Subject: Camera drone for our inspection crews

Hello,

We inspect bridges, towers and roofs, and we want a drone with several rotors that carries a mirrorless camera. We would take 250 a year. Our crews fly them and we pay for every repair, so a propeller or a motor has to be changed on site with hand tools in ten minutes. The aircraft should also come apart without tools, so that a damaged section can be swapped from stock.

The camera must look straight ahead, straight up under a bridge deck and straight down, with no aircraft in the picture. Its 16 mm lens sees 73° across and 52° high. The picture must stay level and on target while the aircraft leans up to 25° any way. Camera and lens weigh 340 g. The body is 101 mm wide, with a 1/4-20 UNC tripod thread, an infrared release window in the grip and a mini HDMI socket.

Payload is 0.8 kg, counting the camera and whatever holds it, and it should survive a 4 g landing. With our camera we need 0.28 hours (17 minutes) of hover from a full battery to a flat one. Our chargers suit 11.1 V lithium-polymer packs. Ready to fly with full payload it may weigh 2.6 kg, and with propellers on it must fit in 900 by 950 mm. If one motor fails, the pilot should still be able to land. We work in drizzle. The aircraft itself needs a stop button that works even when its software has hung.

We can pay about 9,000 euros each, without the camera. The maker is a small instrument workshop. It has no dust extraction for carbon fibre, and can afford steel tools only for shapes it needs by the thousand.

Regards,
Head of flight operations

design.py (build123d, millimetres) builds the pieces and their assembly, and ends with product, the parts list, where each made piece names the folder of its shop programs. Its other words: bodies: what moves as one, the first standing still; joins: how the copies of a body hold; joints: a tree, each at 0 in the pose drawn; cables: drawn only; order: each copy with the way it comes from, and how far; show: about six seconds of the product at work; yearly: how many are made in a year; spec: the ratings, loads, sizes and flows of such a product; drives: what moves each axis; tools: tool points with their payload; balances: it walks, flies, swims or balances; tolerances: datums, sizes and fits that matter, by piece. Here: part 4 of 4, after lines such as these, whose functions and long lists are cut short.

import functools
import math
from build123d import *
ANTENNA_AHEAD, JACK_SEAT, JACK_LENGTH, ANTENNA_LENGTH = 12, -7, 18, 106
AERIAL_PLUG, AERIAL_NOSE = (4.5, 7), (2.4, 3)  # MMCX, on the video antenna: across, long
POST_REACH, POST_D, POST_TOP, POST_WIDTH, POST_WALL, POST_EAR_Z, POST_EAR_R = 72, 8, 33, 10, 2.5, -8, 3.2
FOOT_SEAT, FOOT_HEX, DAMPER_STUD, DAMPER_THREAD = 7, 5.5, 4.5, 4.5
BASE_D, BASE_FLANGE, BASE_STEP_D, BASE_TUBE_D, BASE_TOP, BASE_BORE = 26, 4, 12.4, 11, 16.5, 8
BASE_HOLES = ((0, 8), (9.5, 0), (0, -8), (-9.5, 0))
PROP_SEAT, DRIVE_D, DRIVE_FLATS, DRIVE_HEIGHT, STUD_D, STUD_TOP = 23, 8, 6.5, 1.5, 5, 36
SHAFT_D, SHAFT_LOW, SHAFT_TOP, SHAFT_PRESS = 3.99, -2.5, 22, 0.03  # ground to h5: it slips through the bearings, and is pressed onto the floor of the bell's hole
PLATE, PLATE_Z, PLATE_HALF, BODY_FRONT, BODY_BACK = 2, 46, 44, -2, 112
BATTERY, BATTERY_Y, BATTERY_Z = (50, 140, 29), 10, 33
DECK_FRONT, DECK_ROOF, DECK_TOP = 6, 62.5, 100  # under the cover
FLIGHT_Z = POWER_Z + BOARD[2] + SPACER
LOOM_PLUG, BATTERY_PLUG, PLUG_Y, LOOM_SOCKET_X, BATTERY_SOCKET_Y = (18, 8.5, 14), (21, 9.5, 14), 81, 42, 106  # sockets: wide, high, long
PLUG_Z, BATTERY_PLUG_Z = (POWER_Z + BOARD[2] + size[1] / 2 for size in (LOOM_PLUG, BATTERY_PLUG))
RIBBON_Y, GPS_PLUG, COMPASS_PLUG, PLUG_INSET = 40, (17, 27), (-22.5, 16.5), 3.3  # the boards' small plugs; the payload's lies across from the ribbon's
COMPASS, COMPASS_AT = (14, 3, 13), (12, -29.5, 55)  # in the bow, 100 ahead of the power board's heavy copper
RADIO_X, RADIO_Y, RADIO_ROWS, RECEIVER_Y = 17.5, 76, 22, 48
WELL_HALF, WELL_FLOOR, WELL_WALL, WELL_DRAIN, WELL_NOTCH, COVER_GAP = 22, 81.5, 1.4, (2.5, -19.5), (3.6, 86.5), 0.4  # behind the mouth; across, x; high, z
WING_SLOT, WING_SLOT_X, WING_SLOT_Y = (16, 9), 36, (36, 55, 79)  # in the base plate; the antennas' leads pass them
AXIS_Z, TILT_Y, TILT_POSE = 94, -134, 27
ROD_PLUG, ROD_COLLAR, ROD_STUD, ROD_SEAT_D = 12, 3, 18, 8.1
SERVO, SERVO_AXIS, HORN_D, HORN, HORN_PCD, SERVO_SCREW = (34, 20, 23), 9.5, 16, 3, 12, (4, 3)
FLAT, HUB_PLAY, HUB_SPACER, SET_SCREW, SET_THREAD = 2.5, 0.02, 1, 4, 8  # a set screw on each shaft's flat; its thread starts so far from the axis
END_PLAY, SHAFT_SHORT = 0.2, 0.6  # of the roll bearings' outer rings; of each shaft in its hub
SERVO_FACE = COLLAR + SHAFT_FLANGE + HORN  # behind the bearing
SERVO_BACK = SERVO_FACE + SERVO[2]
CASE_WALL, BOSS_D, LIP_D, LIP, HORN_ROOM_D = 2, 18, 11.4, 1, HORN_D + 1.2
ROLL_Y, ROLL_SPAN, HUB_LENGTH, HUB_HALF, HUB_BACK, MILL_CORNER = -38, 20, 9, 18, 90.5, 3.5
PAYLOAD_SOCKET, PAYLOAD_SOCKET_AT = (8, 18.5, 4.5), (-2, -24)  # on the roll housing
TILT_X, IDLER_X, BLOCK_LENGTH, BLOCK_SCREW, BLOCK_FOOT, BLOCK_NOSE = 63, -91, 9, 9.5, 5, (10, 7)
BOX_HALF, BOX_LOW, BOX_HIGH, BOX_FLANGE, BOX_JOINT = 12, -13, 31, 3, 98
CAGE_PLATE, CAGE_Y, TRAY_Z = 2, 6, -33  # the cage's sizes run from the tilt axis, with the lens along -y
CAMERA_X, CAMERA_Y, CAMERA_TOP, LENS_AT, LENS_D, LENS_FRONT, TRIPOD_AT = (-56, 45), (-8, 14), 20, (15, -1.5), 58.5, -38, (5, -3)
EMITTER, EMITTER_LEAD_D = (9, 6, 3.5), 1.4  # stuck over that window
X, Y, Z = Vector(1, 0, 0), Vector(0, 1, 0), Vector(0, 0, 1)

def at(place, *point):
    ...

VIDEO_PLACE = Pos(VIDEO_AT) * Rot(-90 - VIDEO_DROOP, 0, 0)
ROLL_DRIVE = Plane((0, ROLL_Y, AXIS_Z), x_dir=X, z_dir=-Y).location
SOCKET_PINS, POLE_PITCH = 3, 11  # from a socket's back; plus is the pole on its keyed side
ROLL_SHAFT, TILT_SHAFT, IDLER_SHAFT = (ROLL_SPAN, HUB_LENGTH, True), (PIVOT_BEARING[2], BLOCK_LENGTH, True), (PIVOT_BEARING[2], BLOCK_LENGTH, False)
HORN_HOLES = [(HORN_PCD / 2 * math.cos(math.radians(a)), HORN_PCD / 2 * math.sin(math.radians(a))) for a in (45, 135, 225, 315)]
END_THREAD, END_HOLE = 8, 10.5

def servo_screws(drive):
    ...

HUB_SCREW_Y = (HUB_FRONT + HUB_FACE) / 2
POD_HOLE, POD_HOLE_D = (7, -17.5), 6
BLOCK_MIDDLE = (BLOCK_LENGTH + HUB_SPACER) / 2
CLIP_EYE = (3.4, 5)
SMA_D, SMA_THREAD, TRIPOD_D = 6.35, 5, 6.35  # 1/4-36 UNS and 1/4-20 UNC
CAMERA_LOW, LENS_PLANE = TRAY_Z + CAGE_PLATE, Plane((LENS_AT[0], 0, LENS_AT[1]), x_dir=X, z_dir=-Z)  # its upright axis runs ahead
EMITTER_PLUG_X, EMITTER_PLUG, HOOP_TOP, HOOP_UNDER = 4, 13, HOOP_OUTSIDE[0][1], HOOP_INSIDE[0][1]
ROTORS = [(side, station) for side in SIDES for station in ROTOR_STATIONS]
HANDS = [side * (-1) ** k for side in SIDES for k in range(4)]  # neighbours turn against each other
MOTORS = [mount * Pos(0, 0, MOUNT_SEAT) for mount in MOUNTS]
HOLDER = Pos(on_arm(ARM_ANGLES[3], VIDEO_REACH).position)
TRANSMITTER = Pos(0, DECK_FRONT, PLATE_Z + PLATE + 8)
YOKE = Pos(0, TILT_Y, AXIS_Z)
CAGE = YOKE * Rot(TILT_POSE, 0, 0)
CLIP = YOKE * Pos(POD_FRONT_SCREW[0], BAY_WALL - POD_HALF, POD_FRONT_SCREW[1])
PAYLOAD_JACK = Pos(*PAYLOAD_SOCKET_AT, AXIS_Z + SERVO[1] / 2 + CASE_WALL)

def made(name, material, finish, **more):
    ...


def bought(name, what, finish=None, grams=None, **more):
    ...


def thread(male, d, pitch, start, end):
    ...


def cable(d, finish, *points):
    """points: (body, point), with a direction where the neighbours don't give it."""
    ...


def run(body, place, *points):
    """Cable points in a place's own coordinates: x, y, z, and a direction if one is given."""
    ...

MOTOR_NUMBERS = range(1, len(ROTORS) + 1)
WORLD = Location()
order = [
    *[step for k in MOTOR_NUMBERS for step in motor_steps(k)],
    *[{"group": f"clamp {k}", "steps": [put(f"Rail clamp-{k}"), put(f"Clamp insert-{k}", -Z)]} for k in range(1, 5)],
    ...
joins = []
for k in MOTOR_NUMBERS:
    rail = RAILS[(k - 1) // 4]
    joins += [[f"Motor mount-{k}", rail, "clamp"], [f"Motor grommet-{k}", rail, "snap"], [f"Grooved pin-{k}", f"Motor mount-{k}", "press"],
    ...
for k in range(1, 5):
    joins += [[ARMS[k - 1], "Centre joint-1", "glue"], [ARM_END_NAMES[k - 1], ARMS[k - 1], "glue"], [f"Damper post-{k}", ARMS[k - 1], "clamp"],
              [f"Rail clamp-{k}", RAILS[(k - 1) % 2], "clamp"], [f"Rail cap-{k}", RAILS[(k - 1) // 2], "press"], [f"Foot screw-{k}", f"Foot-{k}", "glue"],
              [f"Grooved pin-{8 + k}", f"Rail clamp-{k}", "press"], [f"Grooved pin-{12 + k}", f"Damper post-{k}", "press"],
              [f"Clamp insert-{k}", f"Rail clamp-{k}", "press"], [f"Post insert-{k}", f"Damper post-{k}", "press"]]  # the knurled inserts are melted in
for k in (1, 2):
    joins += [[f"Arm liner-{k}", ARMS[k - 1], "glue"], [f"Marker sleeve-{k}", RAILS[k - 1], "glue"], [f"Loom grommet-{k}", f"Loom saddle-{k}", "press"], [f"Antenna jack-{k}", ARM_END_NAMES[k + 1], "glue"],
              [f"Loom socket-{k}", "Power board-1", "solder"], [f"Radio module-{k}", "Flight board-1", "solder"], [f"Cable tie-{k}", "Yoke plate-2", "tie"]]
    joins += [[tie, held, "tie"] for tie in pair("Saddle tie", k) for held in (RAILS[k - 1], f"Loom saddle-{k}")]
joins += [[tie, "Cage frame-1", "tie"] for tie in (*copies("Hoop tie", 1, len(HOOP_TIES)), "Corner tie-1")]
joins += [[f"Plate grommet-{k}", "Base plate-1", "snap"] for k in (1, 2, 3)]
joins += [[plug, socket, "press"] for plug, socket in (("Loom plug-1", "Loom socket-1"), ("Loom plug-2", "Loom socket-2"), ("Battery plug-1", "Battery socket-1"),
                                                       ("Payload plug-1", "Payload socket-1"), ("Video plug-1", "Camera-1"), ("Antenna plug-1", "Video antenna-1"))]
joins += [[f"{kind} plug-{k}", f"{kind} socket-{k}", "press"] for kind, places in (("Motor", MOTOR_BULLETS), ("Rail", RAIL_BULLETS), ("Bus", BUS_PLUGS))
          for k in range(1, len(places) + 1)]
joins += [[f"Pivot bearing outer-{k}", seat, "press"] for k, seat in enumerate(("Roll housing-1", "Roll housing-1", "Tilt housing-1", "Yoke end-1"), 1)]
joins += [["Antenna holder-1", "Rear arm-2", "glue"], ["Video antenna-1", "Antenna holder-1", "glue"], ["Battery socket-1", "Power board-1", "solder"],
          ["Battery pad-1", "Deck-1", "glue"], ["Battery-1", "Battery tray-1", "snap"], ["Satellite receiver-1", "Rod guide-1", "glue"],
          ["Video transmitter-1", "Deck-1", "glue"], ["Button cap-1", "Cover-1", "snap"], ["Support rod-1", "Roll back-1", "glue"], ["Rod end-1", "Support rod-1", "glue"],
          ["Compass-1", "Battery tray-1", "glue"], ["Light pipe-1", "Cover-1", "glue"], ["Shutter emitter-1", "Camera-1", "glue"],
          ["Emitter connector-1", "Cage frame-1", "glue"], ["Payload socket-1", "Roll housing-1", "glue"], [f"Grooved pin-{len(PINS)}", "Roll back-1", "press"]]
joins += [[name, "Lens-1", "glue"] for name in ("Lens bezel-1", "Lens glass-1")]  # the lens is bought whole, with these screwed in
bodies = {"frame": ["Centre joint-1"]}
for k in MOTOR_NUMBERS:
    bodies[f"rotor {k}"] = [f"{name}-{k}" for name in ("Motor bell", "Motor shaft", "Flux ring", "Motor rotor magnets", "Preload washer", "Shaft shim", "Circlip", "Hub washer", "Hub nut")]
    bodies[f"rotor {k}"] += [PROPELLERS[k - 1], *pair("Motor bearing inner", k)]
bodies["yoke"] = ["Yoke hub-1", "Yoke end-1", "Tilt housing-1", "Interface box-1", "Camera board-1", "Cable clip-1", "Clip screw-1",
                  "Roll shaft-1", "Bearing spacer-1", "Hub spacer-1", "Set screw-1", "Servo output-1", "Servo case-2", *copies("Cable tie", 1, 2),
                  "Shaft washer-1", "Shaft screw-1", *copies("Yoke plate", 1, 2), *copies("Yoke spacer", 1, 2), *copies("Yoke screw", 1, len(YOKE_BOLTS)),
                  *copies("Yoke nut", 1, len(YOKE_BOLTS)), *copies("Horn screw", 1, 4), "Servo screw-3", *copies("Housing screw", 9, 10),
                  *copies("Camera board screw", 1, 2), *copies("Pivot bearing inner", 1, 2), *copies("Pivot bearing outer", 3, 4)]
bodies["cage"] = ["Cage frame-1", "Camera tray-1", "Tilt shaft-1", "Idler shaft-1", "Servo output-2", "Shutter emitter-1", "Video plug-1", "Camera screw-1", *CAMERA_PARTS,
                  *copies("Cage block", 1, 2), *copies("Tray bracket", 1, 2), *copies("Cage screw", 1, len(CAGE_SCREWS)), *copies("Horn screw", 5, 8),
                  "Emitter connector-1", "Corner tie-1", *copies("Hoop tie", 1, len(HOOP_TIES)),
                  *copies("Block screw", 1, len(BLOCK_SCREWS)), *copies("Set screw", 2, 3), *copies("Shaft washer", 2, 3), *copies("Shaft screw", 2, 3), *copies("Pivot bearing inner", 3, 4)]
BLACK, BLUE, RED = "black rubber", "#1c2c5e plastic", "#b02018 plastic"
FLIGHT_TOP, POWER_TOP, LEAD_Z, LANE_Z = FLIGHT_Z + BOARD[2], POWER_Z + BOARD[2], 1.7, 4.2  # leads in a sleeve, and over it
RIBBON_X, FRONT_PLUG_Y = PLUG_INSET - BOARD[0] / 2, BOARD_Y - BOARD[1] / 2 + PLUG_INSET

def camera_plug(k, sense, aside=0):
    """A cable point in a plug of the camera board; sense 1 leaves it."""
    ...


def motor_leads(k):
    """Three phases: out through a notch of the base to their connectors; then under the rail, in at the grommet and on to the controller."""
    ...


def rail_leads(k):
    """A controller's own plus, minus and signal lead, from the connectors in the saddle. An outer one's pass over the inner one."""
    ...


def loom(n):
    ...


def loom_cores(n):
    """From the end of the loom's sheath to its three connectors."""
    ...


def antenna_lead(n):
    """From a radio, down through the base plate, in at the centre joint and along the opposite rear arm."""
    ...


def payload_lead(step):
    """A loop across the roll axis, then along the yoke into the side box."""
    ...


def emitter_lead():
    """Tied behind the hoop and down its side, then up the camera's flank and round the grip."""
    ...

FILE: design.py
# Supply rails
#   11.1 V, 72 A at the motors' rating and 96 A at their peak: battery, 8 mm2 leads, 120 A plug, shunts and a 60 A fuse for each loom on the power board,
#     two 60 A loom plugs, 60 A bullets in each saddle, and from there a pair of 1 mm2 leads of its own to each controller (12 A), which has a 15 A fuse
#   5 V, 2 A, flight: a fused step-down converter on the power board, for the flight board, receiver, compass and transmitter (1 A)
#   5 V, 5 A, payload: a second fused converter that limits its own current, for the camera mount alone (3.2 A with both servos stalled)
#   3.3 V, 0.6 A: regulator on the flight board, for processors, sensors and radios
# Drives and sensors
#   rotors 1 to 8: a 12 A motor controller each in the rail, with shunt and thermistor, on the loom's two-wire bus behind an isolator of its own,
#     so that a dead one leaves the bus to the other seven; three leads with 20 A bullets, whose order sets the way it turns; no encoder or brake
#   payload lead, from the power board to the roll housing: 4 x 5 V, 4 x ground, command and reply (5 V levels), video, and the roll servo's pulse
#   camera roll: five of those poles, then the servo's own lead; the navigation processor makes the pulse
#   camera tilt: the other seven, by the blue leads to the camera board, which makes the pulse; then the servo's own lead
#   video: the converter in the camera's plug, back along the blue leads and over the power board to the transmitter
#   shutter: the camera board, by the video plug and a thin lead along the hoop, to the emitter on the camera's remote window
#   satellite receiver, compass: a lead each to the flight board; gyroscopes, accelerometers and barometer lie on that board
#   stop: the button only clears a latch on the flight board, and only plugging the battery in sets it. The run line is high while the latch is set
#     and the pilot has armed by radio, and lights the lamp in the roof; low, it shuts every controller's gate drivers and the payload's converter,
#     whatever the processors do. The battery plug isolates all
cables = [
    *[lead for k in range(len(ROTORS)) for lead in (*motor_leads(k), *rail_leads(k))],
    *[lead for n in (0, 1) for lead in (loom(n), *loom_cores(n), antenna_lead(n))],
    *[cable(5, colour, ("frame", (x, BATTERY_Y + BATTERY[1], BATTERY_PLUG_Z - 30), Y), ("frame", (x, BATTERY_Y + BATTERY[1] + 15, BATTERY_PLUG_Z - 15), Z),
            ("frame", (x, BATTERY_Y + BATTERY[1], BATTERY_PLUG_Z), -Y), ("frame", (x, BATTERY_SOCKET_Y + 15, BATTERY_PLUG_Z), -Y))
      for x, colour in ((-POLE_PITCH / 2, RED), (POLE_PITCH / 2, BLACK))],
    cable(1.2, "grey plastic", ("frame", (RIBBON_X, RIBBON_Y, POWER_TOP + 2), -X), ("frame", (-41, RIBBON_Y, FLIGHT_Z - 2.2), Z), ("frame", (RIBBON_X, RIBBON_Y, FLIGHT_TOP + 2), X)),
    cable(2, BLACK, ("frame", (11, RECEIVER_Y - 15, DECK_TOP + 1.5), -Y), ("frame", (GPS_PLUG[0] - 1, GPS_PLUG[1], DECK_TOP - 5), -Z), ("frame", (*GPS_PLUG, FLIGHT_TOP + 3), -Z)),
    cable(2, BLACK, ("frame", (*COMPASS_PLUG, FLIGHT_TOP + 3), Z), ("frame", (-24.5, 11, FLIGHT_TOP + 9), -Y), ("frame", (-27, 4, FLIGHT_TOP), -Z), ("frame", (-24, -4, 69)),
          ("frame", (-12, -21, 59)), *run("frame", Pos(COMPASS_AT), (-COMPASS[0] / 2, COMPASS[1] / 2, 0, X))),
    cable(2, BLACK, ("frame", (0, FRONT_PLUG_Y, POWER_TOP + 2), -Y), ("frame", (0, DECK_FRONT + 3, POWER_TOP + 2), -Y), ("frame", at(TRANSMITTER, 0, -4, 6.5), -Z)),
    cable(1.4, BLUE, ("frame", at(TRANSMITTER, -14, -3.5, 0), -X), ("frame", (-33, 3, 54)), ("frame", (-39, 16, 51), Y), ("frame", (-38, 66, 52), Y),
          ("frame", (-WING_SLOT_X - 1, WING_SLOT_Y[2], PLATE_Z)), ("frame", (-48, 86, 38)), ("frame", (-58, 95, 37.5)), *run("frame", HOLDER * VIDEO_PLACE, (0, 0, -AERIAL_PLUG[1], Z))),
    cable(3.2, BLACK, ("frame", (-RIBBON_X, RIBBON_Y, POWER_TOP + 2), X), ("frame", (40.5, RIBBON_Y - 6, 75.5), (0, -1, 0.5)), ("frame", (39.5, 19, 82)), ("frame", (34, 8, 85)),
          ("frame", (WELL_HALF + WELL_WALL / 2, 2.4, WELL_NOTCH[1]), (-1, -0.2, 0)), ("frame", (17.6, -3, 87.2), (-0.1, -1, 0.2)), ("frame", (22, -14, 98)), *run("frame", PAYLOAD_JACK, (20, 2, 1), (PAYLOAD_SOCKET[0] + 2, 0, 2.2, -X))),
    cable(2.6, BLACK, *run("frame", PAYLOAD_JACK, (-PAYLOAD_SOCKET[0] / 2, 6, 2.2, -X), (-27, 6, 4), (-50, 6, 8, -X), (-58.5, 6, 0, -Z), (-50, 6, -8, (1, 0, -0.15))),
          *run("frame", ROLL_DRIVE, (SERVO_AXIS - SERVO[0] - 5, 0, -20, X), (SERVO_AXIS - SERVO[0], 0, -20, X))),
    payload_lead(-1.1), payload_lead(1.1),
    cable(2, BLACK, *camera_plug(2, 1), *run("yoke", YOKE, (99, 1, 14), (102, 5, 9), (106, -3, 8)), *run("yoke", CLIP, (2.5, *CLIP_EYE, -X)),
          *run("yoke", YOKE, (TILT_X + SERVO_BACK, -8, 8, -X))),
    cable(2, BLUE, *camera_plug(1, 1), *run("yoke", YOKE, (BOX_JOINT - BOX_FLANGE, POD_HOLE[0], POD_HOLE[1] + 1.3, -X), (80, 13, -17), (67, 22, -10),
                        (TILT_X - 2.5, 29, 6, Z)),  # a loop round the tilt axis, long enough for its whole range
          *run("cage", CAGE, (TILT_X - 2.5, 28, 12), (TILT_X - 2.5, 12, 28, -Y), (CAMERA_X[1] + 11, -4, 24, (-1, -0.6, -0.3)))),
    cable(EMITTER_LEAD_D, BLUE, *run("cage", CAGE, (EMITTER_PLUG_X + 4, CAGE_Y + 4, HOOP_UNDER, (0.3, 0, -1)), (15, 14, 32), (20, 17.5, 21), (31, 18, 15.5, X), (45, 17.5, 16.5),
                                     (48, 10, 20), (48, -0.5, 24, -Y))),
    emitter_lead(),
]

CARBON, NYLON, DARK, BLACK_METAL, BLACK_ZINC = "#1d1e1c anodised", "#1b1b1c plastic", "#2b2b2b plastic", "#141518 anodised", "#17181a zinc"
ALUMINIUM = "aluminium 6061-T6"
SERVO_UNIT = "geared servo 20 x 34 x 26, 5 V 1.5 A, 288:1, 0.6 N m, with absolute encoder"
MOTOR_UNIT = "frameless brushless motor 22 x 7, wound 12-slot stator and 14-pole magnet ring, 1100 rpm/V, 11.1 V 100 W, sensorless"
CAMERA_UNIT = "mirrorless camera with 16 mm pancake lens"
pieces = {}
for name in ("Front arm", "Arm liner"):
    pieces |= made(name, "aluminium 7075-T6", CARBON)
for name in ("Left rail", "Right rail", "Rear arm", "Support rod"):
    pieces |= made(name, ALUMINIUM, CARBON)
for name in ("Base plate", "Yoke plate", "Cage frame", "Camera tray"):
    pieces |= made(name, ALUMINIUM, CARBON)
for name in ("Front arm end", "Left arm end", "Right arm end", "Antenna holder", "Damper post", "Rail clamp", "Battery tray", "Deck", "Roll housing",
             "Rod guide", "Yoke end", "Tilt housing", "Interface box", "Tray bracket", "Foot"):
    pieces |= made(name, "PA12", NYLON)
for name in ("Motor controller", "Power board", "Flight board", "Camera board"):
    pieces |= made(name, "FR4", "green")
for name, (span, hub, _) in zip(("Roll shaft", "Tilt shaft", "Idler shaft"), (ROLL_SHAFT, TILT_SHAFT, IDLER_SHAFT)):
    pieces |= made(name, "stainless steel 303", "stainless steel", threads=[thread(False, 3, 0.5, (0, 0, span + hub - SHAFT_SHORT), (0, 0, span + hub - SHAFT_SHORT - END_THREAD))])
for piece in (
    made("Loom saddle", "PA12", "#3a3a38 plastic"),
    made("Centre joint", ALUMINIUM, BLACK_METAL),
    made("Roll back", ALUMINIUM, BLACK_METAL),
    made("Yoke hub", ALUMINIUM, BLACK_METAL, threads=[thread(False, 3, 0.5, (SET_THREAD, HUB_SCREW_Y, 0), (FLAT, HUB_SCREW_Y, 0))]),
    made("Cage block", ALUMINIUM, BLACK_METAL, threads=[thread(False, 3, 0.5, (0, -BLOCK_NOSE[1], BLOCK_MIDDLE), (0, -FLAT, BLOCK_MIDDLE)),
                                                        *(thread(False, 2, 0.4, (x, CAGE_Y, BLOCK_MIDDLE), (x, CAGE_Y - BLOCK_FOOT, BLOCK_MIDDLE)) for x in (-BLOCK_SCREW, BLOCK_SCREW))]),
    made("Motor mount", "PA6-GF30", NYLON),
    made("Propeller CCW", "PA6-GF30", "#8d8178 plastic"),
    made("Propeller CW", "PA6-GF30", "#8d8178 plastic"),
    made("Cover", "ASA", "#f1efe8 plastic"),
    made("Rail cap", "acetal (POM)", NYLON),
    made("Motor base", ALUMINIUM, BLACK_METAL, threads=[thread(False, 3, 0.5, (x, y, 0), (x, y, BASE_FLANGE)) for x, y in BASE_HOLES]),
    made("Motor bell", ALUMINIUM, BLACK_METAL, threads=[thread(True, STUD_D, 0.8, (0, 0, STUD_TOP), (0, 0, PROP_SEAT + 5))]),
    made("Flux ring", "mild steel S235", BLACK_ZINC),
    made("Motor shaft", "stainless steel 420", "stainless steel"),
    made("Rod end", ALUMINIUM, "aluminium", threads=[thread(True, 4, 0.7, (0, 0, ROD_COLLAR + ROD_STUD), (0, 0, ROD_COLLAR + 2))]),
    bought("Motor stator", MOTOR_UNIT, "copper", 15),
    bought("Motor rotor magnets", MOTOR_UNIT, "nickel", 5.5),
    bought("Motor bearing outer", "BEARING 684"), bought("Motor bearing inner", "BEARING 684"),
    bought("Pivot bearing outer", "BEARING 686"), bought("Pivot bearing inner", "BEARING 686"),
    bought("Shaft shim", "brass shim ring 4.1 x 5.6 x 0.5", "brass", material="brass"),
    bought("Preload washer", "crest-to-crest wave washer 4.1 x 5.8 x 0.1, 3 turns of 3.5 waves, free height 0.8, 9 N at 0.5", "steel", material="spring steel"),
    bought("Circlip", "DIN6799 3.2"),
    bought("Hub washer", "ISO7089 M5"), bought("Hub nut", "ISO7040 M5", "steel"),
    bought("Foot screw", "ISO4017 M3x16", BLACK_ZINC), bought("Foot washer", "DIN137 M3", BLACK_ZINC), bought("Damper screw", "ISO7380 M3x6", BLACK_ZINC),
    bought("Grooved pin", "ISO 8746 round-head grooved pin 2 x 4", BLACK_ZINC, material="mild steel S235"),
    bought("Set screw", "ISO4026 M3x4"), bought("Block screw", "ISO4762 M2x8"),
    bought("Damper", "bonded rubber buffer 8 x 13, M3 stud and M3 bush", "black rubber", 2, material="rubber NR",
           threads=[thread(True, 3, 0.5, (0, 0, 0), (0, 0, -DAMPER_STUD)), thread(False, 3, 0.5, (0, 0, PLATE_Z - POST_TOP), (0, 0, PLATE_Z - POST_TOP - DAMPER_THREAD))]),
    bought("Bearing spacer", "steel spacer ring 6.1 x 8 x 10", "stainless steel", material="stainless steel 304"),
    bought("Hub spacer", "steel spacer ring 6.1 x 8 x 1", "stainless steel", material="stainless steel 304"),
    bought("Motor screw", "ISO7380 M3x6", BLACK_ZINC), bought("Shaft screw", "ISO7380 M3x8"),
    bought("Shaft washer", "ISO7093 large washer 3.2 x 9 x 0.8", "stainless steel", material="stainless steel 304"),
    bought("Clamp screw", "ISO4762 M2x8", BLACK_ZINC), bought("Clamp nut", "ISO4032 M2", BLACK_ZINC),
    bought("Yoke screw", "ISO4762 M2x16"), bought("Yoke nut", "ISO4032 M2"),
    bought("Horn screw", "ISO4762 M2x4"), bought("Servo screw", "ISO4762 M2x5", "steel"),
    bought("Clip screw", "TAPPING 2.2x6.5", "steel"), bought("Cable clip", "nylon screw-mount push-in cable clip 2.2", NYLON, material="PA6"),
    bought("Cover screw", "TAPPING 2.2x6.5", BLACK_ZINC), bought("Guide screw", "TAPPING 2.2x19"), bought("Cage screw", "TAPPING 2.2x6.5"),
    bought("Camera board screw", "TAPPING 2.2x6.5"), bought("Housing screw", "TAPPING 2.2x9.5", BLACK_ZINC), bought("Board screw", "TAPPING 2.2x19"),
    bought("Clamp insert", "INSERT M3x4"), bought("Post insert", "INSERT M3x4"), bought("Hand nut", "DIN466 M4"), bought("Wave washer", "DIN137 M4"),
    bought("Cable tie", "nylon cable tie 2.5 x 100", NYLON, material="PA6", flexible=True), bought("Hoop tie", "nylon cable tie 1.8 x 71", "clear", material="PA6", flexible=True),
    bought("Saddle tie", "nylon cable tie 2.5 x 100", NYLON, material="PA6", flexible=True), bought("Corner tie", "nylon cable tie 1.8 x 71", "clear", material="PA6", flexible=True),
    bought("Controller cushion", "soft thermal gap pad with a slip film on one face, silicone 3 W/mK, 7 thick, 6 x 30", "grey rubber", 3, material="silicone"),
    bought("Battery pad", "self-adhesive EPDM foam strip 10 x 3, 30 long", "black rubber", material="foam"),
    bought("Plate grommet", "oval rubber grommet for a slot 16 x 9", "black rubber", material="rubber EPDM"),
    bought("Payload socket", "latching connector 12 poles 1 A, wire socket", NYLON, 1), bought("Payload plug", "latching connector 12 poles 1 A, wire plug", NYLON, 1),
    bought("Board spacer", "nylon spacer 2.4 x 5 x 10", NYLON, material="PA6"), bought("Yoke spacer", "nylon spacer 2.4 x 5 x 10", NYLON, material="PA6"),
    bought("Marker sleeve", "glue-lined heat-shrink sleeve 19/9.5, white, 55 long", "#f1efe0 plastic", 1, flexible=True),
    bought("Controller sleeve", "glue-lined heat-shrink sleeve 12.7/6.4, 80 long", "clear", 1.6, flexible=True),
    bought("Loom grommet", "rubber cable sleeve 8.5 x 9.7 x 20", "black rubber", material="rubber EPDM"),
    bought("Motor grommet", "rubber grommet for a 9 hole, bore 5", "black rubber", material="rubber EPDM"),
    bought("Motor socket", "gold bullet connector 2 mm, 20 A, socket in shrink sleeve", NYLON, 0.3),
    bought("Motor plug", "gold bullet connector 2 mm, 20 A, plug in shrink sleeve", NYLON, 0.2),
    bought("Rail socket", "gold bullet connector 3.5 mm, 60 A, socket in shrink sleeve", NYLON, 0.7),
    bought("Rail plug", "gold bullet connector 3.5 mm, 60 A, plug in shrink sleeve", NYLON, 0.6),
    bought("Bus socket", "keyed wire-to-wire connector, 1.25 pitch, 3 poles 1 A, socket", "#e8e2d0 plastic", 0.2),
    bought("Bus plug", "keyed wire-to-wire connector, 1.25 pitch, 3 poles 1 A, plug", "#e8e2d0 plastic", 0.1),
    bought("Antenna jack", "SMA bulkhead jack with pigtail", "gold", 5, threads=[thread(True, SMA_D, 25.4 / 36, (0, 0, JACK_LENGTH + SMA_THREAD), (0, 0, JACK_LENGTH))]),
    bought("Rod antenna", "2.4 GHz rod antenna, SMA", NYLON, 8, threads=[thread(False, SMA_D, 25.4 / 36, (0, 0, 0), (0, 0, SMA_THREAD + 1))]),
    bought("Video antenna", "5.8 GHz sleeve antenna, MMCX", NYLON, 4), bought("Antenna plug", "MMCX coaxial cable plug", "gold", 0.6),
    bought("Battery", "lithium-polymer battery 3S 11.1 V 6.25 Ah 69 Wh, cased, with protection and thermistor", "#33382a plastic", 426),
    bought("Battery socket", "battery connector 120 A, board socket", "#d9a514 plastic", 7), bought("Battery plug", "battery connector 120 A, cable plug", "#d9a514 plastic", 7),
    bought("Loom socket", "power and signal connector 60 A, 2 + 3 poles, board socket", NYLON, 5),
    bought("Loom plug", "power and signal connector 60 A, 2 + 3 poles, angled cable plug", NYLON, 7),
    bought("Radio module", "2.4 GHz radio module, 3.3 V 0.25 A", "#1f4e9c plastic", 4),
    bought("Satellite receiver", "GPS receiver with patch antenna, 5 V 0.05 A", "#b9a58a plastic", 14),
    bought("Compass", "three-axis compass module, potted, two-wire bus at 3.3 V, supply 5 V 0.005 A", NYLON, 1),
    bought("Light pipe", "panel light pipe 3 x 25.4", "clear", material="PC"),
    bought("Video transmitter", "5.8 GHz video transmitter 25 mW, 5 V 0.2 A", DARK, 7),
    bought("Button cap", "silicone push-button boot with web and stem, for a 6 hole", "black rubber", material="silicone"),
    bought("Servo case", SERVO_UNIT, NYLON, 21, threads=[thread(False, 2, 0.4, at(p, 0, 0, -CASE_WALL), at(p, 0, 0, -CASE_WALL - 5)) for p in servo_screws(WORLD)]),
    bought("Servo output", SERVO_UNIT, "aluminium", 2, threads=[thread(False, 2, 0.4, (x, y, HORN - SERVO_FACE), (x, y, 0.1 - SERVO_FACE)) for x, y in HORN_HOLES]),
    bought("Camera", CAMERA_UNIT, "#1e1e1e plastic", 270, threads=[thread(False, TRIPOD_D, 1.27, (*TRIPOD_AT, CAMERA_LOW), (*TRIPOD_AT, CAMERA_LOW + 6.5))]),
    bought("Lens", CAMERA_UNIT, "#161616 plastic", 55), bought("Lens bezel", CAMERA_UNIT, "aluminium", 2), bought("Lens glass", CAMERA_UNIT, "#0b1412 paint", 10),
    bought("Video plug", "angled mini HDMI plug with converter to composite video, 5 V 0.2 A", DARK, 6),
    bought("Camera screw", "1/4-20 UNC camera thumb screw", "aluminium", 4, threads=[thread(True, TRIPOD_D, 1.27, (0, 0, -CAGE_PLATE), (0, 0, -CAGE_PLATE - 4.5))]),
    bought("Shutter emitter", "stick-on infrared remote emitter, 940 nm 20 mA", NYLON, 0.5),
    bought("Emitter connector", "in-line connector 2 poles 1 A, mated, in clear shrink sleeve", "clear", 0.5),
):
    pieces |= piece

product = {
    "name": "V-form octocopter drone with a two-axis camera mount",
    "yearly": 250,
    "pieces": pieces,
    "bodies": bodies,
    "joins": joins,
    "joints": [
        *[{"name": f"rotor {k}", "type": "hinge", "on": "frame", "moves": f"rotor {k}", "at": list(at(motor, 0, 0, BASE_TOP / 2)), "axis": [0, 0, hand]}
          for k, motor, hand in zip(MOTOR_NUMBERS, MOTORS, HANDS)],
        {"name": "camera roll", "type": "hinge", "on": "frame", "moves": "yoke", "at": [0, ROLL_Y - ROLL_SPAN / 2, AXIS_Z], "axis": [0, 1, 0], "range": [-30, 30]},
        {"name": "camera tilt", "type": "hinge", "on": "yoke", "moves": "cage", "at": [0, TILT_Y, AXIS_Z], "axis": [1, 0, 0], "range": [-120 - TILT_POSE, 120 - TILT_POSE]},
    ],
    "drives": [
        *[{"joint": f"rotor {k}", "by": [f"Motor stator-{k}", f"Motor rotor magnets-{k}"], "rated": 0.07, "peak": 0.1, "speed": 9500 * 6} for k in MOTOR_NUMBERS],
        *[{"joint": joint, "by": [f"Servo case-{k}", f"Servo output-{k}"], "rated": 0.3, "peak": 0.6, "speed": 300} for k, joint in enumerate(("camera roll", "camera tilt"), 1)],
    ],
    "tools": [{"on": "Camera-1", "at": [0, TILT_Y, AXIS_Z], "payload_kg": 0.8}],  # the 0.8 kg include the mount and the camera drawn
    "balances": True,
    "tolerances": {"Motor shaft": {"features": [{"at": [SHAFT_D / 2, 0, BASE_TOP / 2], "size": "h5", "ra": 0.4}]}},
    "cables": cables,
    "order": order,
    "show": [
        {"move": {**{f"rotor {k}": 720 * turn for k in MOTOR_NUMBERS}, "camera tilt": tilt, "camera roll": roll}, "seconds": 1.5, "steady": True}
        for turn, tilt, roll in ((2, 90 - TILT_POSE, 0), (4, -TILT_POSE, 28), (6, -90 - TILT_POSE, -28), (8, 0, 0))
    ],
    # Mass: 1,100 g of aircraft, 426 g of battery, and an estimated 600 g of camera and mount.
    "spec": {"grams": 2126, "volts": 11.1, "watts": 247, "run_hours": 0.28, "use": "outdoor",
             "loads": [{"on": "Camera-1", "newtons": 31, "way": [0, 0, -1], "at": [0, TILT_Y, AXIS_Z]}]},  # the rated payload in a landing at 4 g
}
